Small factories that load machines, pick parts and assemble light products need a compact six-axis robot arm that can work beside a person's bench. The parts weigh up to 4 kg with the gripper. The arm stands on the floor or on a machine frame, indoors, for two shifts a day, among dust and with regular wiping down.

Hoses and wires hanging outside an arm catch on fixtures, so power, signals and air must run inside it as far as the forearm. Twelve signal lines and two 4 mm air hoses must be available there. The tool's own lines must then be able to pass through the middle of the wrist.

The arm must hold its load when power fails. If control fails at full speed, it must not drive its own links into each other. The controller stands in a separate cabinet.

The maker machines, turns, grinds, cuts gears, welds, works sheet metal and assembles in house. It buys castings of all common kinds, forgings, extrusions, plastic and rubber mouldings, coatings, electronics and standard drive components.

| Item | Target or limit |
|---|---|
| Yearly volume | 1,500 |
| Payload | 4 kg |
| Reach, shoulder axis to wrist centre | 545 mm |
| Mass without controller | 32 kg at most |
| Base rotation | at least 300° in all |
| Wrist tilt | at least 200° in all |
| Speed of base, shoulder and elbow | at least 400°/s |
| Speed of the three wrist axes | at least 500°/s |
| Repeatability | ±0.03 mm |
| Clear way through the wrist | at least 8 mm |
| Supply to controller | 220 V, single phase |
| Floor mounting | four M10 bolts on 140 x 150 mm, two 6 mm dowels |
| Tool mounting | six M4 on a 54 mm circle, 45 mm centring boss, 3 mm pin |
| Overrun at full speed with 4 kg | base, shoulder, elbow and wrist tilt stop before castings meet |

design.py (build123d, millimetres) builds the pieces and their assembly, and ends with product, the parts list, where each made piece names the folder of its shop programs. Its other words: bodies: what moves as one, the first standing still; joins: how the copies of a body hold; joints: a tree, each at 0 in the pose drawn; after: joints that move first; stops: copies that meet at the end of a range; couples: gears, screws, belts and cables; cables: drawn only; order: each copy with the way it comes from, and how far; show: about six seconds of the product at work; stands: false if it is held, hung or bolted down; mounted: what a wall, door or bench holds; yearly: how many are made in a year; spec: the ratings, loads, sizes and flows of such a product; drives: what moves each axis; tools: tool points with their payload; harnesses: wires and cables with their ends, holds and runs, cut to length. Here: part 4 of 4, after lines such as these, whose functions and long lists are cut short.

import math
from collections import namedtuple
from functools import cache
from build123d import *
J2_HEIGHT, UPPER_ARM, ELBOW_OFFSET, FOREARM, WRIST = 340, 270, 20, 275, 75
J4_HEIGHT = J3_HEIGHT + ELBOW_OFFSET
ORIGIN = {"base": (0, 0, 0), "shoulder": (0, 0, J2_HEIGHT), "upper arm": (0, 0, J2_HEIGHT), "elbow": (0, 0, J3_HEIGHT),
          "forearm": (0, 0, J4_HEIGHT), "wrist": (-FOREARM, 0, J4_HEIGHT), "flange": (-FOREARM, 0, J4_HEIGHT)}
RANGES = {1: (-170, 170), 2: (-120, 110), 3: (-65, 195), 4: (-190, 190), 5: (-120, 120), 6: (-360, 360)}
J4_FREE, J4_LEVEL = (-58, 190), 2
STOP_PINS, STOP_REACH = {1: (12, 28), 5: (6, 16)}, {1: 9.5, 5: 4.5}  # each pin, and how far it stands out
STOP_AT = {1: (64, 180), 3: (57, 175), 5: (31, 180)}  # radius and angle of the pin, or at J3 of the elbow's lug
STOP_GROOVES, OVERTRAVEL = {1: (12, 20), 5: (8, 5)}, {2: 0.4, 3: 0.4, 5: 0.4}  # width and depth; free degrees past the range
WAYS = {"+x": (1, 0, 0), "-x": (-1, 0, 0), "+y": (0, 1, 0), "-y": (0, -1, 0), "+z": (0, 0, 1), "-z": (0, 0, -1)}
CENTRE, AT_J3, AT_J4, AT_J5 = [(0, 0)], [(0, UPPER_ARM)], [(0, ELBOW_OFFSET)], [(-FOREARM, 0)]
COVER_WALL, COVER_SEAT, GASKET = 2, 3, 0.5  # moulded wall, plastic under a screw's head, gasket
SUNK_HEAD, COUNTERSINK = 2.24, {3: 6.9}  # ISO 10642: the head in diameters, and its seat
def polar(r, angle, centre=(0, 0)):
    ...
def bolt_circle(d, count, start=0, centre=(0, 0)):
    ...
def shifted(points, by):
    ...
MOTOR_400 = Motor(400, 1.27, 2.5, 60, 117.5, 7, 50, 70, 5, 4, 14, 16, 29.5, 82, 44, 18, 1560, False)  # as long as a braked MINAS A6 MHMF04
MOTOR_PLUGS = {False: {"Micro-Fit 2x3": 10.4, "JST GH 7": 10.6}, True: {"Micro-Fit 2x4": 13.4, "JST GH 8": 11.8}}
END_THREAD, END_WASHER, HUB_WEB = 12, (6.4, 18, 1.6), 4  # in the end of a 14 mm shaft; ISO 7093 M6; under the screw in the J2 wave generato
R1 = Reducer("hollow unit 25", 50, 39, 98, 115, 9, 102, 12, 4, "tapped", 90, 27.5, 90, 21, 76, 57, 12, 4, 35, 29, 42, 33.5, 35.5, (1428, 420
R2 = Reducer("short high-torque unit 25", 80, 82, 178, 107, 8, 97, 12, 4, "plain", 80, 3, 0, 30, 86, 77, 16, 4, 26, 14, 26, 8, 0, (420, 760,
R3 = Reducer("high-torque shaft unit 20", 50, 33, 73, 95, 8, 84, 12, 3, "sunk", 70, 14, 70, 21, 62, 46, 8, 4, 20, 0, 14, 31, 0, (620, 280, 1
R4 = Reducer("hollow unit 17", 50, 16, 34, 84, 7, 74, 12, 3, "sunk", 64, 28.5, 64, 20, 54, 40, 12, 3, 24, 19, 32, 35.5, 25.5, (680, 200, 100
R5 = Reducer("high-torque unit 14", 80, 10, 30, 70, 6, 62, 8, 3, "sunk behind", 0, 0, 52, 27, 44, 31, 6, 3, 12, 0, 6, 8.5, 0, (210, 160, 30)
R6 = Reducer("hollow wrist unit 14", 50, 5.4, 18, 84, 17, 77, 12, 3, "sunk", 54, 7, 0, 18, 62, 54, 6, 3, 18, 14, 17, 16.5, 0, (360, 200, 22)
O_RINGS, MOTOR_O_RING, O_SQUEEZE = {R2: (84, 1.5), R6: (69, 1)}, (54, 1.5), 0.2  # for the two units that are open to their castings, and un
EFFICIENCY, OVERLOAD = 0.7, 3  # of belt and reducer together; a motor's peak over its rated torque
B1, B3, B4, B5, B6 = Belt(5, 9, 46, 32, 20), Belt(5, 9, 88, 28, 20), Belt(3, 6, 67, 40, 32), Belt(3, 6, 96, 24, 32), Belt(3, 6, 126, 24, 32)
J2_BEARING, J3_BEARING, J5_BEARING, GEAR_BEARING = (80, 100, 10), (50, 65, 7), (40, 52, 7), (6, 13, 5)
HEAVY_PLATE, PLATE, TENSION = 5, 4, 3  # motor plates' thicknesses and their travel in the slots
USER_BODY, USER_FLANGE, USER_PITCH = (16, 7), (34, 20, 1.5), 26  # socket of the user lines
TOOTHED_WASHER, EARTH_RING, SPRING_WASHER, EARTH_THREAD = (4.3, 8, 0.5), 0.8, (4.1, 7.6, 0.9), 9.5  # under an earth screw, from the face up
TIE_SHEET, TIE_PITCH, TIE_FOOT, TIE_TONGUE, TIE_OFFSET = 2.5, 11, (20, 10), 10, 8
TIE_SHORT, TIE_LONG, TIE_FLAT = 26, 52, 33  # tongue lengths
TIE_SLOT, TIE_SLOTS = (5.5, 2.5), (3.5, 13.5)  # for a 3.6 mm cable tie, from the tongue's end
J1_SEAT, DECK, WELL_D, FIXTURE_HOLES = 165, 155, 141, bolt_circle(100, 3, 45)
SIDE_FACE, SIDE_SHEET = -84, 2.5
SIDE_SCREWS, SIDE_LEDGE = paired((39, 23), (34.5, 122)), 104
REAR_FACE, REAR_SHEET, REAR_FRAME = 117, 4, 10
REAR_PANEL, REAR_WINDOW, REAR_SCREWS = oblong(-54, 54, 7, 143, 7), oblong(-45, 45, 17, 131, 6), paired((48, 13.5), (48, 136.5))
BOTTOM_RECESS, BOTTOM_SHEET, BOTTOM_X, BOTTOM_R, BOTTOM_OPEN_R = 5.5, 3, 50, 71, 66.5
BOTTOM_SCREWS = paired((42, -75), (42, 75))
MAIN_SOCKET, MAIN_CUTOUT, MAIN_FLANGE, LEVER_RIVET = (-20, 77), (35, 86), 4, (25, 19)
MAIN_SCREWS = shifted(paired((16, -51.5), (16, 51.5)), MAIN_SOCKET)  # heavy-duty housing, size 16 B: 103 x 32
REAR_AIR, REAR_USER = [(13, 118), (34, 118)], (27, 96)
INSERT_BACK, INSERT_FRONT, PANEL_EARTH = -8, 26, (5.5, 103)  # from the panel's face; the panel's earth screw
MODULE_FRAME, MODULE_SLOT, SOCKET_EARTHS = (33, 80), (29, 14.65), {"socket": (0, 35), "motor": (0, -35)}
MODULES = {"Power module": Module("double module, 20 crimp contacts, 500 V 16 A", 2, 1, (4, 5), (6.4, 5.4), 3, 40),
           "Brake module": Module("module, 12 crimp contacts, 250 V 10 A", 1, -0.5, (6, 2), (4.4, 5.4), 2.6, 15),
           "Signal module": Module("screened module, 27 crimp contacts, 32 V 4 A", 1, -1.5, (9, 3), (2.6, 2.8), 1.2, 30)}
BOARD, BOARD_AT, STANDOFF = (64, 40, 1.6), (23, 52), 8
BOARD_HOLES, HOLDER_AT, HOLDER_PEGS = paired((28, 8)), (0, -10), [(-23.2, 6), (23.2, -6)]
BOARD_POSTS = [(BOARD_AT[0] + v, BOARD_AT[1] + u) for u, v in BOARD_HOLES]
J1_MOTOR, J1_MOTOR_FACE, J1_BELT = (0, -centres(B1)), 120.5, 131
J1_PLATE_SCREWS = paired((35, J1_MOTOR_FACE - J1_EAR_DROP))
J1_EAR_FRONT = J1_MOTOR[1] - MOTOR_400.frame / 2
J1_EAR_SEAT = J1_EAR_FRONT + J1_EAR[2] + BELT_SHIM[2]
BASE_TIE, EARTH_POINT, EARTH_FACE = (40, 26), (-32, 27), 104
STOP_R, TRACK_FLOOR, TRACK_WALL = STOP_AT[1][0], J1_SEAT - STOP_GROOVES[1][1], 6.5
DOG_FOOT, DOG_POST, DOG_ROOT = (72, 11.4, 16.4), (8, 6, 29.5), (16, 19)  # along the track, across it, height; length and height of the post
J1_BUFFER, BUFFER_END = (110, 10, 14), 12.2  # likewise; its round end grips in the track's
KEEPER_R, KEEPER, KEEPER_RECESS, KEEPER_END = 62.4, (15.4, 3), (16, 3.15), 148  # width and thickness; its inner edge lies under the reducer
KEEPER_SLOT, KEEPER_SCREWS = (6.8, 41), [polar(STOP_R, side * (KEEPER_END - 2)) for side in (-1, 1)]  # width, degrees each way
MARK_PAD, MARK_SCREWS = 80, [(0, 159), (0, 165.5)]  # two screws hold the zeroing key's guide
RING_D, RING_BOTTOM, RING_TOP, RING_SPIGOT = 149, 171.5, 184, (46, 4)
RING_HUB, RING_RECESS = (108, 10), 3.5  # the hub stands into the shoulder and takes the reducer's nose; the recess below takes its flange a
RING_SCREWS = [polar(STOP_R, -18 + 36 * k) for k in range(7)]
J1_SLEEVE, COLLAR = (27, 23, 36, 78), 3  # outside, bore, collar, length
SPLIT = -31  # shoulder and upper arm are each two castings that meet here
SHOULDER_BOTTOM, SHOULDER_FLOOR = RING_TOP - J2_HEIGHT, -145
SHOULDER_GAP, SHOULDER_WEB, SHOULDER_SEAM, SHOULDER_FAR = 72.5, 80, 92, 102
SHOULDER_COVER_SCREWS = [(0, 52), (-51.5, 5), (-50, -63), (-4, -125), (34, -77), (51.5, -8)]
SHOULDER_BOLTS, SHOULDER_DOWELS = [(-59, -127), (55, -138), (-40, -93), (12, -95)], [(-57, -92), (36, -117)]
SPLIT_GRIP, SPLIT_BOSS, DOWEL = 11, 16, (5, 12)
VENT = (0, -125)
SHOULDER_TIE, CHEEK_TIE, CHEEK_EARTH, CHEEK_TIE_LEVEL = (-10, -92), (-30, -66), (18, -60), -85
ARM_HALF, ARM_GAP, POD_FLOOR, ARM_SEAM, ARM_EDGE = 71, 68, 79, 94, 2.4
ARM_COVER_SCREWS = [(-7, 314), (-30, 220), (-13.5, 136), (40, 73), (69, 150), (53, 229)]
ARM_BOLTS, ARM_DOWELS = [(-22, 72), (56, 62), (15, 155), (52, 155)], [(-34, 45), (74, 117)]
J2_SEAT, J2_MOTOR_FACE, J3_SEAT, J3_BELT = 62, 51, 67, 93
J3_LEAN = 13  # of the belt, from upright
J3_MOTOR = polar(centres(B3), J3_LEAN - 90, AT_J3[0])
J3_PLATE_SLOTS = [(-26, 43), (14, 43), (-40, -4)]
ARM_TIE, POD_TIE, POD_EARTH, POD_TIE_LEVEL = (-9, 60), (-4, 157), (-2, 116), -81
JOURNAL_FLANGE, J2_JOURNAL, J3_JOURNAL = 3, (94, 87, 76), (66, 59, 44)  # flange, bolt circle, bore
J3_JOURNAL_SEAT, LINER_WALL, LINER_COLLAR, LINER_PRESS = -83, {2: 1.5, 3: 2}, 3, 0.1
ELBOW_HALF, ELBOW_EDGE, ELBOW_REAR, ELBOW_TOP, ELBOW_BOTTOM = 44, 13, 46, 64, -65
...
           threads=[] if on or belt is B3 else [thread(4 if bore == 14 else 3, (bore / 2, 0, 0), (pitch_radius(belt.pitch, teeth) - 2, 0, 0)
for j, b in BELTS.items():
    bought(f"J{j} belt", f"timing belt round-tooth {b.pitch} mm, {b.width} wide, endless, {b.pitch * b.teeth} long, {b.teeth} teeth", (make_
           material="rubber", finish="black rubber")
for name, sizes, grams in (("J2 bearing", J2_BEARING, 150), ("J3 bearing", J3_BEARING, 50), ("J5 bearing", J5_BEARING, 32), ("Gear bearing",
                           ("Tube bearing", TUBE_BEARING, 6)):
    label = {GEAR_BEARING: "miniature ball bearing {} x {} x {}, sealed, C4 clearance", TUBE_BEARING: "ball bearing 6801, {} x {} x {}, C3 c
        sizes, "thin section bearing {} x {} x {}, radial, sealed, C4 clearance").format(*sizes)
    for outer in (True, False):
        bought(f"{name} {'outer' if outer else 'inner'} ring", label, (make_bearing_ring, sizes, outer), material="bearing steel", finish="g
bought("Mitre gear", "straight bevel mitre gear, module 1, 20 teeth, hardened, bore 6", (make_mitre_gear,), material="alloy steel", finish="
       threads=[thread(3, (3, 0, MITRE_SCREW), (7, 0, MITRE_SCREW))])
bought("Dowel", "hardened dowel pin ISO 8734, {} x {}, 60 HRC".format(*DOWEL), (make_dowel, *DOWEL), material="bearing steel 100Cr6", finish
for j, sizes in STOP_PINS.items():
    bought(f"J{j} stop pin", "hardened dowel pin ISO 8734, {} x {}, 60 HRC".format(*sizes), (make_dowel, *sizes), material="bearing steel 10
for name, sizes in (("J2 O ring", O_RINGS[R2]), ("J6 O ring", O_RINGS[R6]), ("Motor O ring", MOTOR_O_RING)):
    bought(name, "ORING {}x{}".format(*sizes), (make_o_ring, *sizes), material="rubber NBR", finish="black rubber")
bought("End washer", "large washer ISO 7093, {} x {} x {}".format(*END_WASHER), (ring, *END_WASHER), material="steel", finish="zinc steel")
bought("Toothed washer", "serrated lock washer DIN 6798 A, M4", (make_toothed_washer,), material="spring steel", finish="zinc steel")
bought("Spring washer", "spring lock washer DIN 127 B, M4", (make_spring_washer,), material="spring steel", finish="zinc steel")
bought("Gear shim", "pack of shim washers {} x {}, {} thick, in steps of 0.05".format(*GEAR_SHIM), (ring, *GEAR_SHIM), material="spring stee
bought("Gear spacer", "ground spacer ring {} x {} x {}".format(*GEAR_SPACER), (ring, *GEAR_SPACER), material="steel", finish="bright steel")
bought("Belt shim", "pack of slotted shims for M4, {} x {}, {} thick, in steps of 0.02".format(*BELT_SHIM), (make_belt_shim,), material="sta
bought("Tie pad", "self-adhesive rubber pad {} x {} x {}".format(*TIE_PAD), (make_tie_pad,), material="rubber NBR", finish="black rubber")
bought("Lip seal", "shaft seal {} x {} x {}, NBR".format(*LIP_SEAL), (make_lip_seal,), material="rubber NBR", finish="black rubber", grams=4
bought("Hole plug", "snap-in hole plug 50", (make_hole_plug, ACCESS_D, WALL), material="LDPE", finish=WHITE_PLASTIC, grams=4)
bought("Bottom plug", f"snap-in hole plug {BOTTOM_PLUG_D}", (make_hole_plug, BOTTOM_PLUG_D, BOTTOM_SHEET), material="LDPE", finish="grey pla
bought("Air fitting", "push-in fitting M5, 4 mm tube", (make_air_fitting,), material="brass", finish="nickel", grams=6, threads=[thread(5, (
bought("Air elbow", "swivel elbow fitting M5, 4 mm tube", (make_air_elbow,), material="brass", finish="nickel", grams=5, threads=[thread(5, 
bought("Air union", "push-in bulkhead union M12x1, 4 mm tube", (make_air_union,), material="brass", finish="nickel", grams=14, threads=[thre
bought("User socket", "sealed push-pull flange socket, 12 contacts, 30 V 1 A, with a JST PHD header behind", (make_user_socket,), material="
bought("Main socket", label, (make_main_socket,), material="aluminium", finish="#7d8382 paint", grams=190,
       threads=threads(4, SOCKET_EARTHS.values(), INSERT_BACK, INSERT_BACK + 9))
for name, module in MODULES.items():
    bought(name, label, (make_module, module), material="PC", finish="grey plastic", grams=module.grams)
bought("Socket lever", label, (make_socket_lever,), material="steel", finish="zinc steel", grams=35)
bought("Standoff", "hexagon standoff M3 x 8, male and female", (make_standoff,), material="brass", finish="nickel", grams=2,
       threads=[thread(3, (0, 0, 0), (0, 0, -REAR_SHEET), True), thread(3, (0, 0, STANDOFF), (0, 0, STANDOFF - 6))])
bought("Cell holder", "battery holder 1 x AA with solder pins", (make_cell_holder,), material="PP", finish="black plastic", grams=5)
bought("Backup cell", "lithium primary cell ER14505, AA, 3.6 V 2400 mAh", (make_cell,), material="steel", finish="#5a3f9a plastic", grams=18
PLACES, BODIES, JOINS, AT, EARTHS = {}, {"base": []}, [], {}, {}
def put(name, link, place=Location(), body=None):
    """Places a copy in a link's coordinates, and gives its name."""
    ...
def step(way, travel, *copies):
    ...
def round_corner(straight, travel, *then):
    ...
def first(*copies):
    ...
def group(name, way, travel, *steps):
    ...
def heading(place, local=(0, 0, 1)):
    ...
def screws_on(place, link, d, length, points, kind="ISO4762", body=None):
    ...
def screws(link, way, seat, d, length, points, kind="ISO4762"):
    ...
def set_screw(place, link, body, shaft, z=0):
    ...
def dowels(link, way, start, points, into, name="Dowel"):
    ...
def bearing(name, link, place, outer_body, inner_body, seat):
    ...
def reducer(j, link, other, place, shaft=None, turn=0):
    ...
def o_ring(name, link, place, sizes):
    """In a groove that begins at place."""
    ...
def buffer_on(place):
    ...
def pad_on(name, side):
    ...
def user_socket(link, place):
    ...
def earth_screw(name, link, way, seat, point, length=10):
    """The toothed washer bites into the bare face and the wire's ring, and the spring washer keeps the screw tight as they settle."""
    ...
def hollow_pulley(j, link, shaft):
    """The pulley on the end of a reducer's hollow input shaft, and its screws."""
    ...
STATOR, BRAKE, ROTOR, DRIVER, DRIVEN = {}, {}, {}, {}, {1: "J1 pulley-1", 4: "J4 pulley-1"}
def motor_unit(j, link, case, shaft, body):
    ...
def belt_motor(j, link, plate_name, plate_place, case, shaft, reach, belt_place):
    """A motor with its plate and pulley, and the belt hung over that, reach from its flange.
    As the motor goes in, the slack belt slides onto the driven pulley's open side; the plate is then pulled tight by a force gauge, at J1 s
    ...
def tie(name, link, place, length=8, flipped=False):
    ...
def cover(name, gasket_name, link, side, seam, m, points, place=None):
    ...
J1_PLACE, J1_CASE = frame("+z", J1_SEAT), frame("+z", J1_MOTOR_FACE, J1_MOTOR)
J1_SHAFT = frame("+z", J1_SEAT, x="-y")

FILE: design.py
ORDER = [
    first(put("Base", "base")),
    step("+z", 60, put("J1 stop dog", "base", Pos(0, 0, TRACK_FLOOR))),
    step("+z", 60, *[put("J1 buffer", "base", frame(way, z, x="+x") * Rot(0, 0, J1_TRACK_END - BUFFER_SPAN)) for way, z in (("-z", TRACK_FLOOR + J1_BUFFER[2]), ("+z", TRACK_FLOOR))]),
    step("+z", 30, put("J1 stop keeper", "base", Pos(0, 0, J1_SEAT - KEEPER_RECESS[1]))),
    screws("base", "+z", J1_SEAT - KEEPER_RECESS[1] + KEEPER[1] - (COUNTERSINK[3] - 3 * SUNK_HEAD) / 2, 3, 8, KEEPER_SCREWS, "ISO10642"),
    *group("turret", "+z", 90,
           first(*reducer(1, "base", "shoulder", J1_PLACE, J1_SHAFT)),
           *hollow_pulley(1, "base", J1_SHAFT),
           step("+z", 20, put("J1 ring", "base", Pos(0, 0, RING_BOTTOM), "shoulder")),
           screws("shoulder", "+z", SHOULDER_BOTTOM - RING_H + J1_SCREW_SEAT, 4, 10, output_holes(R1)),
           dowels("shoulder", "+z", SHOULDER_BOTTOM - RING_H + RING_RECESS - STOP_REACH[1], [polar(*STOP_AT[1])], "J1 ring-1", "J1 stop pin"),  # it also clocks the shoulder
           step("+z", 90, put("J1 cable sleeve", "base", Pos(0, 0, RING_BOTTOM + RING_END - COLLAR), "shoulder")),
           step("+z", 20, put("Shoulder", "shoulder")),
           screws("shoulder", "-z", SHOULDER_BOTTOM - RING_H + RING_SEAT, 5, 14, RING_SCREWS)),
    screws("base", "-z", DECK + 1, 4, 16, flange_holes(R1)),
    {"group": "J1 motor", "steps": belt_motor(1, "base", "J1 motor plate", J1_CASE, J1_CASE * Rot(0, 0, 90), J1_CASE * Rot(0, 0, -90), J1_BELT - J1_MOTOR_FACE,
                                              frame("+z", J1_BELT, x="-y"))},
    round_corner(step("-z", 0, "@J1 motor"), 22, (0, 36, 0), (0, 0, -130)),
    round_corner(step("-z", 0, *[put("Belt shim", "base", frame("-y", J1_EAR_SEAT, p)) for p in J1_PLATE_SCREWS]), 14, (0, -30, 0)),
    screws("base", "-y", J1_EAR_FRONT, 4, 16, J1_PLATE_SCREWS),
    screws("base", "+x", MARK_PAD, 3, 6, MARK_SCREWS, "ISO7380"),
    *pad_on("J2 front pad", -1),
    *pad_on("J2 rear pad", 1),
    screws("shoulder", "-x", VENT_SEAT, 4, 8, [VENT], "ISO7380"),
    *tie("Tie bracket", "shoulder", frame("-y", SPLIT, SHOULDER_TIE, "-x"))]

# J2 and J3
J2_CASE, J3_LINE = frame("+y", J2_MOTOR_FACE), (math.sin(math.radians(J3_LEAN)), 0, -math.cos(math.radians(J3_LEAN)))
J3_PULLEY = frame("-y", J3_BELT, AT_J3[0], J3_LINE)
DRIVEN[3] = put("J3 pulley", "upper arm", J3_PULLEY, "J3 input")
J3_DRIVE = belt_motor(3, "upper arm", "J3 motor plate", frame("-y", POD_FLOOR + HEAVY_PLATE, J3_MOTOR), frame("+y", POD_FLOOR, J3_MOTOR, "-z"),
                      frame("+y", POD_FLOOR, J3_MOTOR, J3_LINE), J3_BELT - POD_FLOOR, J3_PULLEY)
*J2_REDUCER, J2_CAM = reducer(2, "upper arm", "shoulder", frame("+y", J2_SEAT))
ORDER += [
    *group("arm", "-y", 140,
           first(put("Upper arm", "upper arm")),
           *[s for side in (-1, 1) for s in buffer_on(j3_buffer_place(side))],
           step("-y", 90, o_ring("Motor O ring", "upper arm", J2_CASE, MOTOR_O_RING)),
           motor_unit(2, "upper arm", J2_CASE, J2_CASE, "J2 input"),
           screws("upper arm", "-y", J2_MOTOR_FACE - MOTOR_400.flange, 5, 14, motor_holes(MOTOR_400)),
           step("+y", 40, J2_CAM),
           screws_on(frame("+y", J2_SEAT + J2_SHAFT_END + HUB_WEB), "upper arm", 5, 14, CENTRE, body="J2 input") | {"travel": 40},
           step("+y", 30, o_ring("J2 O ring", "upper arm", frame("+y", J2_SEAT), O_RINGS[R2])),
           step("+y", 40, *J2_REDUCER),
           screws("upper arm", "+y", J2_SEAT + R2.ft, 4, 16, flange_holes(R2)),
           step("-y", 50, *reducer(3, "upper arm", "elbow", frame("-y", J3_SEAT, AT_J3[0]), frame("-y", J3_SEAT, AT_J3[0], J3_LINE))),
           screws("upper arm", "-y", J3_SEAT - flange_grip(R3), 3, 12, flange_holes(R3, AT_J3[0])),
           step("+y", 20, DRIVEN[3]),
           step("+y", 10, put("End washer", "upper arm", frame("+y", J3_BELT + pulley_half(B3), AT_J3[0]), "J3 input")),
           screws_on(frame("+y", J3_BELT + pulley_half(B3) + END_WASHER[2], AT_J3[0]), "upper arm", 6, 12, CENTRE, "ISO7380", "J3 input"),
           {"group": "J3 motor", "steps": J3_DRIVE},
           round_corner(step("+y", 0, "@J3 motor"), 28, (-1.2, 0, 7.2), (0, 130, 0)),
           screws("upper arm", "+y", POD_FLOOR + HEAVY_PLATE, 4, 10, shifted(J3_PLATE_SLOTS, J3_MOTOR), "ISO7380"),
           *tie("Tie plate", "upper arm", frame("-y", SPLIT, ARM_TIE, "-z"))),
    screws("shoulder", "+y", J2_SCREW_SEAT, 4, 12, output_holes(R2)),
    step("-y", 30, put("Elbow housing", "elbow")),
    screws("elbow", "-y", J3_SCREW_SEAT, 4, 12, output_holes(R3)),
    step("-y", 20, *bearing("J3 bearing", "elbow", frame("+y", ELBOW_NEAR), "elbow", "upper arm", "Elbow housing-1")),
    dowels("upper arm", "-y", SPLIT + DOWEL[1] / 2, ARM_DOWELS, "Upper arm-1"),
    step("-y", 50, put("Upper arm side", "upper arm")),
    screws("upper arm", "-y", SPLIT - SPLIT_GRIP, 5, 20, ARM_BOLTS),
    step("-y", 30, put("J3 journal", "upper arm", frame("-y", J3_JOURNAL_SEAT, AT_J3[0]))),
    screws("upper arm", "-y", J3_JOURNAL_SEAT - JOURNAL_FLANGE, 3, 8, bolt_circle(J3_JOURNAL[1], 6, 0, AT_J3[0])),
    step("-y", 40, put("J3 liner", "upper arm", frame("-y", J3_JOURNAL_SEAT, AT_J3[0]))),
    *tie("Tie plate", "upper arm", frame("-y", POD_TIE_LEVEL, POD_TIE, "-z")),
    step("-y", 20, *bearing("J2 bearing", "upper arm", frame("+y", -ARM_HALF), "upper arm", "shoulder", "Upper arm side-1")),
    dowels("shoulder", "-y", SPLIT + DOWEL[1] / 2, SHOULDER_DOWELS, "Shoulder-1"),
    step("-y", 70, put("Shoulder side", "shoulder")),
    screws("shoulder", "-y", SPLIT - SPLIT_GRIP, 5, 20, SHOULDER_BOLTS),
    step("-y", 35, put("J2 journal", "shoulder", frame("-y", -SHOULDER_WEB))),
    screws("shoulder", "-y", -SHOULDER_WEB - JOURNAL_FLANGE, 3, 8, bolt_circle(J2_JOURNAL[1], 6)),
    step("-y", 40, put("J2 liner", "shoulder", frame("-y", -SHOULDER_WEB))),
    *tie("Tie plate", "shoulder", frame("-y", CHEEK_TIE_LEVEL, CHEEK_TIE, "-z"))]

# J4
J4_SHAFT, J4_CASE = frame("-x", J4_SEAT, AT_J4[0], "-z"), frame("-x", J4_MOTOR_FACE, J4_MOTOR, "+z")

FOREARM_TIE_STEPS = tie("Long tie bracket", "forearm", frame("+y", -FOREARM_PADS - TIE_SHEET, FOREARM_TIE, "-x"), flipped=True)
TIE_PAD_PLACE = frame("+z", FOREARM_TIE[1] + TIE_OFFSET + TIE_SHEET, (FOREARM_TIE[0], TIE_LONG - FOREARM_PADS - TIE_SHEET - sum(TIE_SLOTS) / 2), "+y")
ORDER += [
    *group("J4 reducer", "-x", 60, first(*reducer(4, "elbow", "forearm", frame("-x", J4_SEAT, AT_J4[0]), J4_SHAFT)), *hollow_pulley(4, "elbow", J4_SHAFT)),
    screws("elbow", "-x", J4_SEAT - flange_grip(R4), 3, 10, flange_holes(R4, AT_J4[0])),
    {"group": "J4 motor", "steps": belt_motor(4, "elbow", "J4 motor plate", frame("+x", J4_MOTOR_FACE - PLATE, J4_MOTOR), J4_CASE, J4_CASE, J4_MOTOR_FACE - J4_BELT,
                                              frame("-x", J4_BELT, AT_J4[0], "-z"))},
    round_corner(step("+z", 0, "@J4 motor"), TENSION / 2, (90, 0, 0)),
    screws("elbow", "+x", J4_MOTOR_FACE, 3, 12, J4_PLATE_SCREWS),
    *tie("Tie bracket", "elbow", frame("+x", ELBOW_TIE_LEVEL, ELBOW_TIE, "-y")),
    *group("forearm", "-x", 85, first(put("Forearm", "forearm")), step("+x", 20, put("J4 cable sleeve", "forearm", frame("-x", J4_COLLAR_SEAT + J4_COLLAR)))),
    screws("forearm", "-x", FOREARM_BACK, 3, 16, output_holes(R4)),
    round_corner(step("+x", 0, put("J4 mouth ring", "forearm", frame("+x", J4_COLLAR_SEAT + J4_COLLAR + J4_SLEEVE[3] - SLEEVE_MOUTH[1]))), 20, (0, 0, 12), (50, 0, 0)),
    round_corner(step("-z", 0, *[put("Air elbow", "forearm", frame("-z", PORT_INSIDE, p)) for p in AIR_PORTS]), 20, (0, 90, 0)),
    step("-x", 15, put("Hole plug", "forearm", frame("-x", FORK_ROOT))),
    step("+z", 15, *[put("Air fitting", "forearm", frame("+z", PORT_FACE, p)) for p in AIR_PORTS]),
    *user_socket("forearm", frame("+z", PORT_FACE, USER_PORT, "+y")),
    screws("forearm", "+z", PORT_FACE, 3, 6, [CLIP_SCREW], "ISO7380"),
    *FOREARM_TIE_STEPS,
    round_corner(step("+z", 0, put("Tie pad", "forearm", TIE_PAD_PLACE)), 8, (0, 70, 0))]

# J5 and J6. Liquid sealant closes the grease room under the J5 journal, the J5 output and the tool flange
CROSS, PINION = frame("-y", LAY), frame("-x", 0, (LAY, 0), "-y")
J5_PULLEY, J6_PLACE = frame("-y", WRIST_BELT, AT_J5[0]), frame("-x", J6_SEAT, x="-y")
FLANGE_PLACE = J6_PLACE * Pos(0, 0, R6.outz)
J5_GROOVE_FLOOR = STOP_GROOVES[5][1] - WRIST_HALF
J5_BUFFER_PLACES = [frame(way, y, x="-x") * Rot(0, 0, J5_STRIKE) for way, y in (("-y", J5_GROOVE_FLOOR), ("+y", J5_GROOVE_FLOOR - J5_BUFFER[2]))]
PLUGGED = {}  # the wrist motors are plugged in place, from the other side
DRIVEN[5], DRIVEN[6] = put("Wrist pulley", "forearm", J5_PULLEY, "J5 input"), put("Wrist pulley", "wrist", CROSS * Pos(0, 0, CROSS_PULLEY) * Rot(180, 0, 0), "cross shaft")
ORDER += [
    *group("wrist", "-x", 100, first(put("Wrist body", "wrist")), step("-y", 15, *[put("J5 buffer", "wrist", place) for place in J5_BUFFER_PLACES])),
    step("+y", 40, *reducer(5, "forearm", "wrist", frame("-y", J5_FLANGE, AT_J5[0]), turn=30)),
    screws("forearm", "+y", J5_FLANGE - R5.ft + flange_grip(R5), 3, 8, flange_holes(R5, AT_J5[0])),
    screws("wrist", "-y", J5_SCREW_SEAT, 3, 12, output_holes(R5, 30)),
    dowels("forearm", "-y", STOP_REACH[5] - WRIST_HALF, [polar(*STOP_AT[5], AT_J5[0])], "Forearm-1", "J5 stop pin"),
    step("-y", 20, *bearing("J5 bearing", "wrist", frame("+y", -FOREARM_SEAM), "forearm", "wrist", "Forearm-1")),
    *group("cross shaft", "-y", 40,
           first(put("J5 journal", "wrist", frame("-y", -WRIST_HALF))),
           step("+y", 15, *bearing("Gear bearing", "wrist", frame("-y", -WRIST_HALF - J5_INNER_BEARING), "wrist", "cross shaft", "J5 journal-1")),
           step("-y", 20, put("Gear spacer", "wrist", frame("+y", -WRIST_HALF - J5_OUTER_BEARING), "cross shaft")),
           step("-y", 15, *bearing("Gear bearing", "wrist", frame("-y", -WRIST_HALF - J5_OUTER_BEARING), "wrist", "cross shaft", "J5 journal-1")),
           step("-y", 35, put("Cross shaft", "wrist", CROSS, "cross shaft")),
           step("+y", 20, put("Gear shim", "wrist", CROSS * Pos(0, 0, MITRE_HUB), "cross shaft")),
           step("+y", 20, put("Mitre gear", "wrist", CROSS, "cross shaft")),
           set_screw(CROSS, "wrist", "cross shaft", GEAR_BEARING[0], MITRE_SCREW)),
    screws("wrist", "-y", J5_JOURNAL_END + 3, 3, 16, J5_JOURNAL_SCREWS),
    *group("pinion", "-x", 50,
           first(put("Bearing sleeve", "wrist", frame("-x", -MITRE_BACK, (LAY, 0), "-z"))),
           *[step("+x", 15, *bearing("Gear bearing", "wrist", PINION * Pos(0, 0, MITRE_BACK + k * GEAR_BEARING[2]), "wrist", "pinion shaft", "Bearing sleeve-1")) for k in (1, 0)],
           step("-x", 30, put("Pinion shaft", "wrist", PINION, "pinion shaft")),
           step("+x", 20, put("Gear shim", "wrist", PINION * Pos(0, 0, MITRE_HUB), "pinion shaft")),
           step("+x", 20, put("Mitre gear", "wrist", PINION, "pinion shaft")),
           set_screw(PINION, "wrist", "pinion shaft", GEAR_BEARING[0], MITRE_SCREW)),
    screws("wrist", "-z", SLEEVE_FLAT - 6, 3, 6, SLEEVE_SET, "ISO4026") | {"travel": 40},
    step("-y", 15, DRIVEN[6]),
    set_screw(CROSS, "wrist", "cross shaft", GEAR_BEARING[0], CROSS_PULLEY),
    step("+y", 15, DRIVEN[5]),
    set_screw(J5_PULLEY, "forearm", "J5 input", R5.ind),
    step("-x", 120, put("Wrist tube", "wrist", frame("-x", TUBE_SEAT[1]))),
    *group("J6 reducer", "-x", 60, first(*reducer(6, "wrist", "flange", J6_PLACE)),
           step("+x", 25, o_ring("J6 O ring", "wrist", J6_PLACE, O_RINGS[R6])),
           step("+x", 15, put("J6 gear wheel", "wrist", frame("-x", -GEAR_START, x="-y"), "J6 input"))),
    screws("wrist", "-x", J6_SEAT - flange_grip(R6), 3, 20, flange_holes(R6)),
    *group("tool flange", "-x", 25, first(put("Tool flange", "flange", FLANGE_PLACE)),
           step("+x", 15, put("Lip seal", "flange", FLANGE_PLACE * Pos(0, 0, SEAL_FLOOR - LIP_SEAL[2]))),
           step("+x", 15, *bearing("Tube bearing", "flange", FLANGE_PLACE * Pos(0, 0, -FLANGE_SPIGOT[1]), "flange", "wrist", "Tool flange-1"))),
    screws_on(FLANGE_PLACE * Pos(0, 0, FLANGE_SEAT), "flange", 3, 12, output_holes(R6))]
for j, way, at in ((5, "+y", J5_MOTOR), (6, "-y", J6_MOTOR)):
    face = frame(way, sign(way) * FOREARM_MOTOR_FACE, at)
    ORDER += [*group(f"J{j} motor", way, 130, *belt_motor(j, "forearm", "Wrist motor plate", face * Pos(0, 0, PLATE) * Rot(180, 0, 0),
                                                          frame(way, sign(way) * FOREARM_MOTOR_FACE, at, "-z"), face, WRIST_BELT - FOREARM_MOTOR_FACE,
                                                          frame(way, sign(way) * WRIST_BELT, AT_J5[0]))),
              screws("forearm", way, sign(way) * (FOREARM_MOTOR_FACE + PLATE), 4, 10, wrist_plate_screws(sign(way)))]
    PLUGGED[j] = {"after": ORDER[-1]["put"][0]}

# Earth screws, panel and covers
PANEL_IN, PANEL_OUT = REAR_FACE + GASKET, REAR_FACE + GASKET + REAR_SHEET
BOARD_PLACE, SOCKET_PLACE = frame("-x", PANEL_IN - STANDOFF, BOARD_AT, "+z"), frame("+x", PANEL_OUT, MAIN_SOCKET)
HOLDER_PLACE = BOARD_PLACE * Pos(*HOLDER_AT, BOARD[2])
ORDER += [
    *group("bottom plate", "-z", 60, first(put("Bottom plate", "base", Pos(0, 0, BOTTOM_RECESS - BOTTOM_SHEET))),
           step("-z", 15, put("Bottom plug", "base", frame("-z", BOTTOM_RECESS - BOTTOM_SHEET, J1_MOTOR))),
           *tie("Tie bracket", "base", frame("+z", BOTTOM_RECESS, BASE_TIE, "-x"), 6)),
    screws("base", "-z", BOTTOM_RECESS - BOTTOM_SHEET, 4, 8, BOTTOM_SCREWS, "ISO7380"),
    *earth_screw("base", "base", "+x", EARTH_FACE, EARTH_POINT),
    *earth_screw("shoulder", "shoulder", "-y", CHEEK_TIE_LEVEL, CHEEK_EARTH),
    *earth_screw("arm", "upper arm", "-y", POD_TIE_LEVEL, POD_EARTH),
    *earth_screw("elbow", "elbow", "+x", ELBOW_EARTH_LEVEL, ELBOW_EARTH),
    *earth_screw("forearm", "forearm", "+y", FOREARM_PADS, FOREARM_EARTH),
    *group("rear panel", "+x", 50,
           first(put("Rear panel", "base", frame("+x", PANEL_IN))),
           step("-x", 10, put("Panel gasket", "base", frame("+x", REAR_FACE))),
           step("+x", 20, put("Main socket", "base", SOCKET_PLACE), *[put("Socket lever", "base", SOCKET_PLACE * Rot(0, 0, a)) for a in (0, 180)],
                *[put(name, "base", SOCKET_PLACE * Pos(0, module.at * MODULE_SLOT[1])) for name, module in MODULES.items()]),
           screws("base", "+x", PANEL_OUT + MAIN_FLANGE, 4, 8, MAIN_SCREWS),
           step("+x", 20, *[put("Air union", "base", frame("+x", PANEL_OUT, p)) for p in REAR_AIR]),
           *user_socket("base", frame("+x", PANEL_OUT, REAR_USER)),
           *[s for name, at in SOCKET_EARTHS.items() for s in earth_screw(name, "base", "-x", PANEL_OUT + INSERT_BACK, shifted([at], MAIN_SOCKET)[0])],
           *earth_screw("panel", "base", "-x", PANEL_IN, PANEL_EARTH, 6),
           step("-x", 10, *[put("Standoff", "base", frame("-x", PANEL_IN, p)) for p in BOARD_POSTS]),
           step("-x", 10, put("Battery board", "base", BOARD_PLACE)),
           step("-x", 10, put("Cell holder", "base", HOLDER_PLACE)),
           screws_on(BOARD_PLACE * Pos(0, 0, BOARD[2]), "base", 3, 6, BOARD_HOLES),
           step("-x", 20, put("Backup cell", "base", HOLDER_PLACE * Pos(-25.25, 0, 9) * Rot(0, 90, 0)))),
    screws("base", "+x", PANEL_OUT, 4, 10, REAR_SCREWS),
    step("-y", 20, put("Access gasket", "base", frame("-y", SIDE_FACE))),
    step("-y", 20, put("Access plate", "base", frame("-y", SIDE_FACE - GASKET))),
    screws("base", "-y", SIDE_FACE - GASKET - SIDE_SHEET, 4, 10, SIDE_SCREWS),
    *cover("Shoulder cover", "Shoulder gasket", "shoulder", -1, SHOULDER_SEAM, 4, SHOULDER_COVER_SCREWS),
    *cover("Arm cover left", "Arm gasket", "upper arm", -1, ARM_SEAM, 4, ARM_COVER_SCREWS),
    *cover("Arm cover right", "Arm gasket", "upper arm", 1, ARM_SEAM, 4, ARM_COVER_SCREWS, frame("+y", ARM_SEAM + GASKET, x="-x")),
    *[s for side in (-1, 1) for s in cover("Forearm cover", "Forearm gasket", "forearm", side, FOREARM_SEAM, 3, [*FOREARM_COVER_SCREWS, COVER_RECESS])],
    step("+x", 50, put("Elbow gasket", "elbow", frame("+x", ELBOW_REAR))),
    step("+x", 50, put("Elbow cap", "elbow", frame("+x", ELBOW_REAR + GASKET))),
    screws("elbow", "+x", ELBOW_REAR + GASKET + COVER_SEAT, 3, 8, CAP_SCREWS)]
JOINS += [["Hole plug-1", "Forearm-1", "snap"], ["Tie pad-1", "Long tie bracket-1", "glue"], ["J6 gear wheel-1", "J6 wave generator-1", "press"],
          ["Lip seal-1", "Tool flange-1", "press"], ["Wrist tube-1", "Wrist body-1", "press"], ["Cell holder-1", "Battery board-1", "solder"],
          *[[f"J{j} buffer-{k}", seat, "press"] for j, seat in ((1, "Base-1"), (5, "Wrist body-1")) for k in (1, 2)],
          ["J4 cable sleeve-1", "Forearm-1", "press"], ["J4 mouth ring-1", "J4 cable sleeve-1", "press"], ["Bottom plug-1", "Bottom plate-1", "snap"],
          ["Backup cell-1", "Cell holder-1", "snap"], *[[f"J{j} liner-1", f"J{j} journal-1", "snap"] for j in (2, 3)],
          *[[f"J{j} bearing inner ring-1", f"J{j} journal-1", "rests"] for j in (2, 3)]]  # these rings float on the journals, held by their balls

# ================================================================ Wiring
# The controller stands in a cabinet of its own, and reaches the arm through the main socket:
#   500 V module: U, V and W of six servo drives on a 310 V DC link, 390 V when braking (220 V, 2 kVA supply), fused, limited to three times the motor's current;
#   brake module: 24 V, 2 A, one switched output for each motor, 0.3 A; the two-channel stop cuts this rail and the drives;
#   screened module, at the far end from the phases: 5 V, 1 A for the encoders, and the RS-485 of each on a miniature twisted pair, whose served screen has a contact at both ends.
# The battery board gives 3.6 V, 0.2 mA for the encoders' turn counters while the controller is off.
# Earth goes from one leading contact of the socket's frame to the panel and the base, and on from screw to screw, on bare faces, to each link that holds wires;
# from the other it goes through a crimped splice to the six motors.
# Twelve user lines and two air hoses run from the rear panel to the forearm. Every single wire is insulated for 600 V.
# The harness is made and tested on a form board, with a plug or ring at every end, and threaded up from the base.
# Through the joints its cores lie loose and greased: at J1 to J3 in a braid that slides on acetal, at J4 bare, with the hoses beside them and untied.
# No two plugs in one room are alike.
def end(copy, by, at, out, row=None, **more):
    """A plug or terminal, given in the coordinates of the copy that it sits on."""
    place = AT[copy]
    return {"on": copy, "by": by, "at": list((place * Pos(at)).position), "out": heading(place, WAYS[out]), **({"row": heading(place, WAYS[row])} if row else {}), **more}


def hold(at, along, **more):
    return {"at": at, "along": WAYS.get(along, along), **more}


def module_end(name, amps):
    return end(f"{name}-1", f"heavy-duty {math.prod(MODULES[name].grid)}", (0, 0, INSERT_BACK), "-z", "+x", amps=amps, on="Main socket-1", drawn=f"{name}-1")


ENDS = {"phases": module_end("Power module", 16), "brakes": module_end("Brake module", 10), "signals": module_end("Signal module", 4),
        "earth splice": {"by": "splice", "at": (88, -34, 30), "along": WAYS["-x"]},
        "battery": {"board": "Battery board-1", "ref": "J1"},
        **{name: end(f"User socket-{k}", "JST PHD 12", (0, 0, -USER_BODY[1]), "-z", "+x") for k, name in ((1, "user out"), (2, "user in"))},
        **{f"{name} earth": end(EARTHS[name], "ring M4", (0, 0, -EARTH_RING - SPRING_WASHER[2]), out, "+z")
           for name, out in dict(socket="+x", motor="-x", panel="+y", base="+x", shoulder="-y", arm="+y", elbow="-y", forearm="-y").items()}}
FLEX, BONDS = "PTFE flex 600 V", ["panel", "socket", "base", "shoulder", "arm", "elbow", "forearm"]
WIRES = [["PE", f"{a} earth.1", f"{b} earth.1", f"AWG18 {FLEX} green-yellow"] for a, b in zip(BONDS, BONDS[1:])]
WIRES.append(["PE", "motor earth.1", "earth splice.1", f"AWG18 {FLEX} green-yellow"])
WIRES += [[f"USER{k}", f"user in.{k}", f"user out.{k}", f"AWG28 {FLEX} grey", 0.5] for k in range(1, 13)]
CABLES = []
for k in (1, 2):
    ENDS |= {f"air in {k}": end(f"Air union-{k}", "fitting", (0, 0, -12), "-z"), f"air out {k}": end(f"Air elbow-{k}", "fitting", ELBOW_MOUTH, "+x")}
    CABLES.append({"kind": "PU air hose", "d": 4, "from": f"air in {k}", "to": f"air out {k}"})
for j, m in MOTORS.items():
    power, encoder, before, gauge = f"power {j}", f"encoder {j}", j - 1, {400: "AWG22", 200: "AWG24", 100: "AWG26"}[m.watts]
    ENDS |= {name: end(BRAKE[j], by, motor_socket(m, side), "-z", "+y", **PLUGGED.get(j, {}))
             for name, by, side in zip((power, encoder), MOTOR_PLUGS[m.coded], (1, -1))}
    WIRES += [[f"{net}{j}", f"phases.{3 * before + k}", f"{power}.{k}", f"{gauge} {FLEX} {colour}", m.amps] for k, net, colour in ((1, "U", "red"), (2, "V", "white"), (3, "W", "black"))]
    WIRES += [["PE", "earth splice.1", f"{power}.4", f"{gauge} {FLEX} green-yellow"],
              [f"BRAKE{j}", f"brakes.{2 * j - 1}", f"{power}.5", f"AWG26 {FLEX} yellow", 0.3], ["BRAKE_RETURN", f"brakes.{2 * j}", f"{power}.6", f"AWG26 {FLEX} blue", 0.3],
              ["VBAT", f"battery.{2 * j}", f"{encoder}.5", f"AWG28 {FLEX} violet", 0.01], ["BAT_RETURN", f"battery.{2 * j - 1}", f"{encoder}.6", f"AWG28 {FLEX} black", 0.01]]
    WIRES += [[net, f"signals.{4 * before + k}", f"{encoder}.{k}", f"AWG26 {FLEX} {colour}", 0.15] for k, net, colour in ((1, "+5V", "orange"), (2, "0V", "brown"))]
    cores = [(f"DATA{j}+", 4 * j - 1, 3, "white", 0.05), (f"DATA{j}-", 4 * j, 4, "blue", 0.05), ("SCREEN", 25 + before // 2, 7, "screen", 0)]
    CABLES.append({"kind": "2x0.14 screened twisted pair, miniature PTFE robot cable", "d": 1.9, "from": "signals", "to": encoder,
                   "cores": [[net, str(pin), str(to), colour, amps] for net, pin, to, colour, amps in cores]})
HOLDS = {"base fork": hold((60, 8, 26), (-1, 0, -0.3)),
         "base tie": hold((40, 8, 23), "-x", tie="Tie bracket-3", after="@bottom plate"),
         "shoulder tie": hold((-10, -48.5, 230), (0, -1, -0.1), tie="Tie bracket-1"),
         "cheek tie": hold((-5.5, -95, 274), "+z", tie="Tie plate-3"),
         "arm tie": hold((15.5, -42, 400), "+z", tie="Tie plate-1"),
         "pod tie": hold((20.5, -90, 497), "+z", tie="Tie plate-2"),
         "elbow tie": hold((43.5, -25, 628.5), "+x", tie="Tie bracket-2"),
         "forearm tie": hold((-89, 0, 628.7), "-x", tie="Long tie bracket-1"),
         "bottom fork": hold((-108, 0, 602), (-1, 0, -1.2))}
J2_COIL = [(25, -97, 312), (36, -97, 340), (0, -95, 374), (-30, -88, 342), (0, -80, 314), (26, -73, 338), (20, -62, 361), (16, -48, 378)]  # behind the J2 encoder, then past it
HOSE_LOOP = [(66, -18, 628), (76, 5, 632), (58, 28, 634), (32, 33, 626), (18, 34, 606), (22, 34, 584), (44, 34, 572), (66, 34, 588), (70, 26, 618), (56, 8, 632)]  # beside the J4 motor
# The runs to the rear panel are long enough to lift it off and change the cell.
RUNS = [["phases", 140, "base fork"], ["brakes", 130, "base fork"], ["signals", 125, "base fork"], ["motor earth", 50, "earth splice", 75, "base fork"],
        {"via": ["base fork", 20.5, "base tie"], "cover": "tape"},
        ["panel earth", 65, (105, 0, 85), (100, 0, 110), "socket earth"], ["base fork", 65, "base earth"], ["base fork", 110, "battery"],
        *[["base fork", 148, port] for port in ("socket earth", "user in", "air in 1", "air in 2")],
        ["base fork", 110, (66, -8, 24), (24, -20, 12), "power 1"], ["base fork", 105, (66, -8, 26), (24, -14, 15), "encoder 1"],
        {"via": ["base tie", 385, (-12, 14, 32), (-20, 12, 60), (-4, 3, 88), (0, 0, 118), (0, 0, 203), "shoulder tie"], "cover": "braid"},  # through J1
        {"via": ["shoulder tie", 77, (-8, -80, 237), "cheek tie"], "cover": "braid"}, ["shoulder tie", 73, (2, -74, 224), "shoulder earth"],
        {"via": ["cheek tie", 325, *J2_COIL, "arm tie"], "cover": "braid"},  # through J2
        ["arm tie", 140, (30, -40, 420), (40, -46, 390), (38, -54, 350), "power 2"], ["arm tie", 135, (30, -40, 420), (40, -46, 390), (38, -52, 362), "encoder 2"],
        ["arm tie", 80, (18, -48, 428), (30, -52, 428), "power 3"], ["arm tie", 100, (20, -50, 430), (40, -54, 432), "encoder 3"],
        {"via": ["arm tie", 117, (28, -68, 448), (23, -88, 480), "pod tie"], "cover": "braid"}, ["pod tie", 53, (8, -90, 478), "arm earth"],
        {"via": ["pod tie", 270, (-20, -95, 585), (-18, -97, 630), (6, -88, 620), (0, -55, 615), (18, -28, 626), "elbow tie"], "cover": "braid"},  # through J3
        ["elbow tie", 75, (70, -16, 621), (76, -2, 619), "power 4"], ["elbow tie", 75, (66, -26, 624), (72, -14, 618), "encoder 4"], ["elbow tie", 62, (58, -34, 612), (50, -34, 596), "elbow earth"],
        ["elbow tie", 370, (64, -24, 640), (62, -20, 657), (35, -16, 661), (14, 4, 660), (30, 27, 656), (60, 30, 645), (74, 16, 635), (58, 1, 630), (30, 0, 629),
         (0, 0, 628), "forearm tie"],  # through J4
        *[["elbow tie", 500, *HOSE_LOOP, (25, y / 5, 634), (-70, y / 5, 634), (-92, y / 2, 642), (-120, y, 660), f"air out {k}"] for k, (_, y) in enumerate(AIR_PORTS, 1)],
        ["forearm tie", 75, (-109, 0, 655), "user out"],
        ["forearm tie", 66, (-99, 22, 632), "forearm earth"], ["forearm tie", 35.5, "bottom fork"],
        ["bottom fork", 60, (-112, 22, 598), (-114, 39, 603), "power 6"], ["bottom fork", 85, (-108, 24, 596), (-120, 45, 604), "encoder 6"],
        ["bottom fork", 100, (-146, -20, 598), (-164, -41, 603), "power 5"], ["bottom fork", 95, (-134, -20, 598), (-151, -40, 603), "encoder 5"]]

def copies(name):
    maker, *sizes = MAKERS[name]
    piece = maker(*sizes)
    return [place * piece for place in PLACES[name]]


if __name__ == "__main__":
    assembly = Compound(children=[
        *copies("Base"),  # Base
        *copies("Shoulder"),  # Shoulder
        *copies("Shoulder side"),  # Shoulder side
        *copies("Upper arm"),  # Upper arm
        *copies("Upper arm side"),  # Upper arm side
        *copies("Elbow housing"),  # Elbow housing
        *copies("Forearm"),  # Forearm
        *copies("Wrist body"),  # Wrist body
        *copies("Shoulder cover"),  # Shoulder cover
        *copies("Arm cover left"),  # Arm cover left
        *copies("Arm cover right"),  # Arm cover right
        *copies("Forearm cover"),  # Forearm cover
        *copies("Elbow cap"),  # Elbow cap
        *copies("Shoulder gasket"),  # Shoulder gasket
        *copies("Arm gasket"),  # Arm gasket
        *copies("Forearm gasket"),  # Forearm gasket
        *copies("Elbow gasket"),  # Elbow gasket
        *copies("Access gasket"),  # Access gasket
        *copies("Panel gasket"),  # Panel gasket
        *copies("J1 ring"),  # J1 ring
        *copies("J4 cable sleeve"),  # J4 cable sleeve
        *copies("Access plate"),  # Access plate
        *copies("Bottom plate"),  # Bottom plate
        *copies("Rear panel"),  # Rear panel
        *copies("J1 motor plate"),  # J1 motor plate
        *copies("J3 motor plate"),  # J3 motor plate
        *copies("J4 motor plate"),  # J4 motor plate
        *copies("Wrist motor plate"),  # Wrist motor plate
        *copies("Tie plate"),  # Tie plate
        *copies("Tie bracket"),  # Tie bracket
        *copies("Long tie bracket"),  # Long tie bracket
        *copies("J1 stop keeper"),  # J1 stop keeper
        *copies("J2 journal"),  # J2 journal
        *copies("J3 journal"),  # J3 journal
        *copies("J5 journal"),  # J5 journal
        *copies("Bearing sleeve"),  # Bearing sleeve
        *copies("Tool flange"),  # Tool flange
        *copies("Cross shaft"),  # Cross shaft
        *copies("Pinion shaft"),  # Pinion shaft
        *copies("J6 gear wheel"),  # J6 gear wheel
        *copies("Wrist tube"),  # Wrist tube
        *copies("J1 cable sleeve"),  # J1 cable sleeve
        *copies("J4 mouth ring"),  # J4 mouth ring
        *copies("J2 liner"),  # J2 liner
        *copies("J3 liner"),  # J3 liner
        *copies("J1 stop dog"),  # J1 stop dog
        *copies("J1 buffer"),  # J1 buffer
        *copies("J2 rear pad"),  # J2 rear pad
        *copies("J5 buffer"),  # J5 buffer
        *copies("J3 buffer"),  # J3 buffer
        *copies("J2 front pad"),  # J2 front pad
        *copies("Battery board"),  # Battery board
        *copies("Motor 400 W stator"),  # Motor 400 W stator
        *copies("Motor 400 W brake"),  # Motor 400 W brake
        *copies("Motor 400 W encoder"),  # Motor 400 W encoder
        *copies("Motor 400 W rotor"),  # Motor 400 W rotor
        *copies("Motor 200 W stator"),  # Motor 200 W stator
        *copies("Motor 200 W brake"),  # Motor 200 W brake
        *copies("Motor 200 W encoder"),  # Motor 200 W encoder
        *copies("Motor 200 W rotor"),  # Motor 200 W rotor
        *copies("Motor 100 W stator"),  # Motor 100 W stator
        *copies("Motor 100 W brake"),  # Motor 100 W brake
        *copies("Motor 100 W encoder"),  # Motor 100 W encoder
        *copies("Motor 100 W rotor"),  # Motor 100 W rotor
        *copies("Motor 100 W coded stator"),  # Motor 100 W coded stator
        *copies("Motor 100 W coded brake"),  # Motor 100 W coded brake
        *copies("Motor 100 W coded encoder"),  # Motor 100 W coded encoder
        *copies("Motor 100 W coded rotor"),  # Motor 100 W coded rotor
        *copies("Motor 100 W flat stator"),  # Motor 100 W flat stator
        *copies("Motor 100 W flat brake"),  # Motor 100 W flat brake
        *copies("Motor 100 W flat encoder"),  # Motor 100 W flat encoder
        *copies("Motor 100 W flat rotor"),  # Motor 100 W flat rotor
        *copies("J1 reducer housing"),  # J1 reducer housing
        *copies("J1 reducer output"),  # J1 reducer output
        *copies("J1 wave generator"),  # J1 wave generator
        *copies("J2 reducer housing"),  # J2 reducer housing
        *copies("J2 reducer output"),  # J2 reducer output
        *copies("J2 wave generator"),  # J2 wave generator
        *copies("J3 reducer housing"),  # J3 reducer housing
        *copies("J3 reducer output"),  # J3 reducer output
        *copies("J3 wave generator"),  # J3 wave generator
        *copies("J4 reducer housing"),  # J4 reducer housing
        *copies("J4 reducer output"),  # J4 reducer output
        *copies("J4 wave generator"),  # J4 wave generator
        *copies("J5 reducer housing"),  # J5 reducer housing
        *copies("J5 reducer output"),  # J5 reducer output
        *copies("J5 wave generator"),  # J5 wave generator
        *copies("J6 reducer housing"),  # J6 reducer housing
        *copies("J6 reducer output"),  # J6 reducer output
        *copies("J6 wave generator"),  # J6 wave generator
        *copies("J1 pulley"),  # J1 pulley
        *copies("J3 pulley"),  # J3 pulley
        *copies("J4 pulley"),  # J4 pulley
        *copies("Wrist pulley"),  # Wrist pulley
        *copies("Large motor pulley"),  # Large motor pulley
        *copies("Small motor pulley"),  # Small motor pulley
        *copies("J1 belt"),  # J1 belt
        *copies("J3 belt"),  # J3 belt
        *copies("J4 belt"),  # J4 belt
        *copies("J5 belt"),  # J5 belt
        *copies("J6 belt"),  # J6 belt
        *copies("J2 bearing outer ring"),  # J2 bearing outer ring
        *copies("J2 bearing inner ring"),  # J2 bearing inner ring
        *copies("J3 bearing outer ring"),  # J3 bearing outer ring
        *copies("J3 bearing inner ring"),  # J3 bearing inner ring
        *copies("J5 bearing outer ring"),  # J5 bearing outer ring
        *copies("J5 bearing inner ring"),  # J5 bearing inner ring
        *copies("Gear bearing outer ring"),  # Gear bearing outer ring
        *copies("Gear bearing inner ring"),  # Gear bearing inner ring
        *copies("Tube bearing outer ring"),  # Tube bearing outer ring
        *copies("Tube bearing inner ring"),  # Tube bearing inner ring
        *copies("Mitre gear"),  # Mitre gear
        *copies("Dowel"),  # Dowel
        *copies("J1 stop pin"),  # J1 stop pin
        *copies("J5 stop pin"),  # J5 stop pin
        *copies("J2 O ring"),  # J2 O ring
        *copies("J6 O ring"),  # J6 O ring
        *copies("Motor O ring"),  # Motor O ring
        *copies("End washer"),  # End washer
        *copies("Toothed washer"),  # Toothed washer
        *copies("Spring washer"),  # Spring washer
        *copies("Gear shim"),  # Gear shim
        *copies("Gear spacer"),  # Gear spacer
        *copies("Belt shim"),  # Belt shim
        *copies("Tie pad"),  # Tie pad
        *copies("Lip seal"),  # Lip seal
        *copies("Hole plug"),  # Hole plug
        *copies("Bottom plug"),  # Bottom plug
        *copies("Air fitting"),  # Air fitting
        *copies("Air elbow"),  # Air elbow
        *copies("Air union"),  # Air union
        *copies("User socket"),  # User socket
        *copies("Main socket"),  # Main socket
        *copies("Power module"),  # Power module
        *copies("Brake module"),  # Brake module
        *copies("Signal module"),  # Signal module
        *copies("Socket lever"),  # Socket lever
        *copies("Standoff"),  # Standoff
        *copies("Cell holder"),  # Cell holder
        *copies("Backup cell"),  # Backup cell
        *copies("Button screw M3x6"),  # Button screw M3x6
        *copies("Button screw M4x8"),  # Button screw M4x8
        *copies("Button screw M4x10"),  # Button screw M4x10
        *copies("Button screw M6x12"),  # Button screw M6x12
        *copies("Countersunk screw M3x8"),  # Countersunk screw M3x8
        *copies("Screw M3x6"),  # Screw M3x6
        *copies("Screw M3x8"),  # Screw M3x8
        *copies("Screw M3x10"),  # Screw M3x10
        *copies("Screw M3x12"),  # Screw M3x12
        *copies("Screw M3x16"),  # Screw M3x16
        *copies("Screw M3x20"),  # Screw M3x20
        *copies("Screw M4x6"),  # Screw M4x6
        *copies("Screw M4x8"),  # Screw M4x8
        *copies("Screw M4x10"),  # Screw M4x10
        *copies("Screw M4x12"),  # Screw M4x12
        *copies("Screw M4x16"),  # Screw M4x16
        *copies("Screw M5x12"),  # Screw M5x12
        *copies("Screw M5x14"),  # Screw M5x14
        *copies("Screw M5x20"),  # Screw M5x20
        *copies("Set screw M3x4"),  # Set screw M3x4
        *copies("Set screw M3x6"),  # Set screw M3x6
        *copies("Set screw M4x5"),  # Set screw M4x5
    ])

# ================================================================ Motion
J5_POINT, LAY_POINT = ORIGIN["wrist"], (-FOREARM, LAY, J4_HEIGHT)
# Link before, link after, a point of the axis, its direction, degrees a second.
AXES = {1: ("base", "shoulder", (0, 0, J1_OUTPUT), "+z", 450),
        2: ("shoulder", "upper arm", ORIGIN["upper arm"], "+y", 460),
        3: ("upper arm", "elbow", ORIGIN["elbow"], "+y", 520),
        4: ("elbow", "forearm", (J4_OUTPUT, 0, J4_HEIGHT), "-x", 560),
        5: ("forearm", "wrist", J5_POINT, "+y", 560),
        6: ("wrist", "flange", (J6_SEAT - FOREARM, 0, J4_HEIGHT), "-x", 800)}


def hinge(name, on, at, way):
    return {"name": name, "type": "hinge", "on": on, "moves": name, "at": list(at), "axis": WAYS[way]}


JOINTS, COUPLES, DRIVES = [], [], []
for j, (on, moves, at, way, speed) in AXES.items():
    JOINTS += [{**hinge(f"J{j}", on, at, way), "moves": moves, "range": RANGES[j]},
               hinge(f"J{j} input", moves if j == 2 else on, AT[f"J{j} wave generator-1"].position, way)]
    COUPLES.append({"follows": f"J{j} input", "drive": f"J{j}", "ratio": REDUCERS[j].ratio * (1 if j == 2 else -1),
                    "between": [f"J{j} wave generator-1", f"J{j} reducer {'housing' if j == 2 else 'output'}-1"], "unit": True})
    ratio = REDUCERS[j].ratio * (BELTS[j].driven / BELTS[j].driver if j in BELTS else 1) * (WHEEL_TEETH / PINION_TEETH if j == 6 else 1)
    geared = round(MOTORS[j].torque * ratio * EFFICIENCY)
    DRIVES.append({"joint": f"J{j}", "by": [STATOR[j], ROTOR[j]], "rated": min(REDUCERS[j].rated, geared), "peak": min(REDUCERS[j].peak, OVERLOAD * geared),
                   "speed": speed, "brake": True})
DRIVES[-1]["with"] = "J5"
JOINTS += [hinge("pinion shaft", "wrist", LAY_POINT, "-x"), hinge("cross shaft", "wrist", LAY_POINT, "+y")]
COUPLES += [{"follows": "pinion shaft", "drive": "J6 input", "ratio": -WHEEL_TEETH / PINION_TEETH, "between": ["Pinion shaft-1", "J6 gear wheel-1"]},
            {"follows": "cross shaft", "drive": "pinion shaft", "ratio": 1, "between": ["Mitre gear-1", "Mitre gear-2"]}]
for j in BELTS:
    JOINTS.append(hinge(f"J{j} motor", "forearm" if j == 6 else AXES[j][0], AT[ROTOR[j]].position, "+y" if j == 6 else AXES[j][3]))
    COUPLES.append({"follows": f"J{j} motor", "drive": "cross shaft" if j == 6 else f"J{j} input", "between": [DRIVER[j], DRIVEN[j]], "belt": f"J{j} belt-1"})
J1_STOP = 180 - math.degrees(math.asin((STOP_PINS[1][0] + DOG_POST[0]) / 2 / STOP_R))
STOPS = [{"joint": "J1", "at": side * J1_STOP, "between": ["J1 stop pin-1", "J1 stop dog-1"]} for side in (-1, 1)]
STOPS += [{"joint": f"J{j}", "at": RANGES[j][side > 0] + side * OVERTRAVEL[j], "between": pair}
          for j, side, *pair in ((2, -1, "Upper arm-1", "J2 front pad-1"), (2, 1, "Upper arm-1", "J2 rear pad-1"),
                                 (3, -1, "Elbow housing-1", "J3 buffer-1"), (3, 1, "Elbow housing-1", "J3 buffer-2"),
                                 (5, -1, "J5 stop pin-1", "J5 buffer-2"), (5, 1, "J5 stop pin-1", "J5 buffer-1"))]

product = {
    "name": "Six-axis industrial robot arm with a hollow wrist, 4 kg, 545 mm",
    "yearly": 1500,
    "pieces": PIECES, "bodies": BODIES, "joins": JOINS, "joints": JOINTS, "stops": STOPS, "couples": COUPLES, "drives": DRIVES, "order": ORDER,
    "tools": [{"on": "Tool flange-1", "at": [-FOREARM - WRIST, 0, J4_HEIGHT], "payload_kg": 4}],
    "harnesses": [{"name": "Arm", "after": "Tie pad-1", "ends": ENDS, "holds": HOLDS, "runs": RUNS, "wires": WIRES, "cables": CABLES}],
    "stands": False, "mounted": ["Base-1"],
    "spec": {"grams": 24500, "volts": 220, "watts": sum(m.watts for m in MOTORS.values()),
             "size": [None, None, 700], "mates": [["Tool flange-1", f"PCD {R6.opcd}"]],
             "interlocks": [{"joint": "J4", "free_while": {"J3": J4_FREE}, "else_within": J4_LEVEL, "of": [-180, 0, 180]}]},
    "show": [{"move": {"J1": -45, "J2": -40, "J3": 10, "J5": -60}, "seconds": 1.2},
             {"move": {"J2": -58, "J3": 12, "J5": -44, "J6": 90}, "seconds": 0.7},
             {"move": {"J2": -15, "J3": 10, "J5": -85}, "seconds": 0.8},
             {"move": {"J1": 40, "J2": 10, "J3": 20, "J4": 150, "J5": 50, "J6": -180}, "seconds": 1.3},
             {"move": {"J1": 125, "J2": -50, "J3": 10, "J4": 0, "J5": -50, "J6": 0}, "seconds": 1.3},
             {"move": {"J1": 0, "J2": 0, "J3": 0, "J5": 0}, "seconds": 1.2}]}
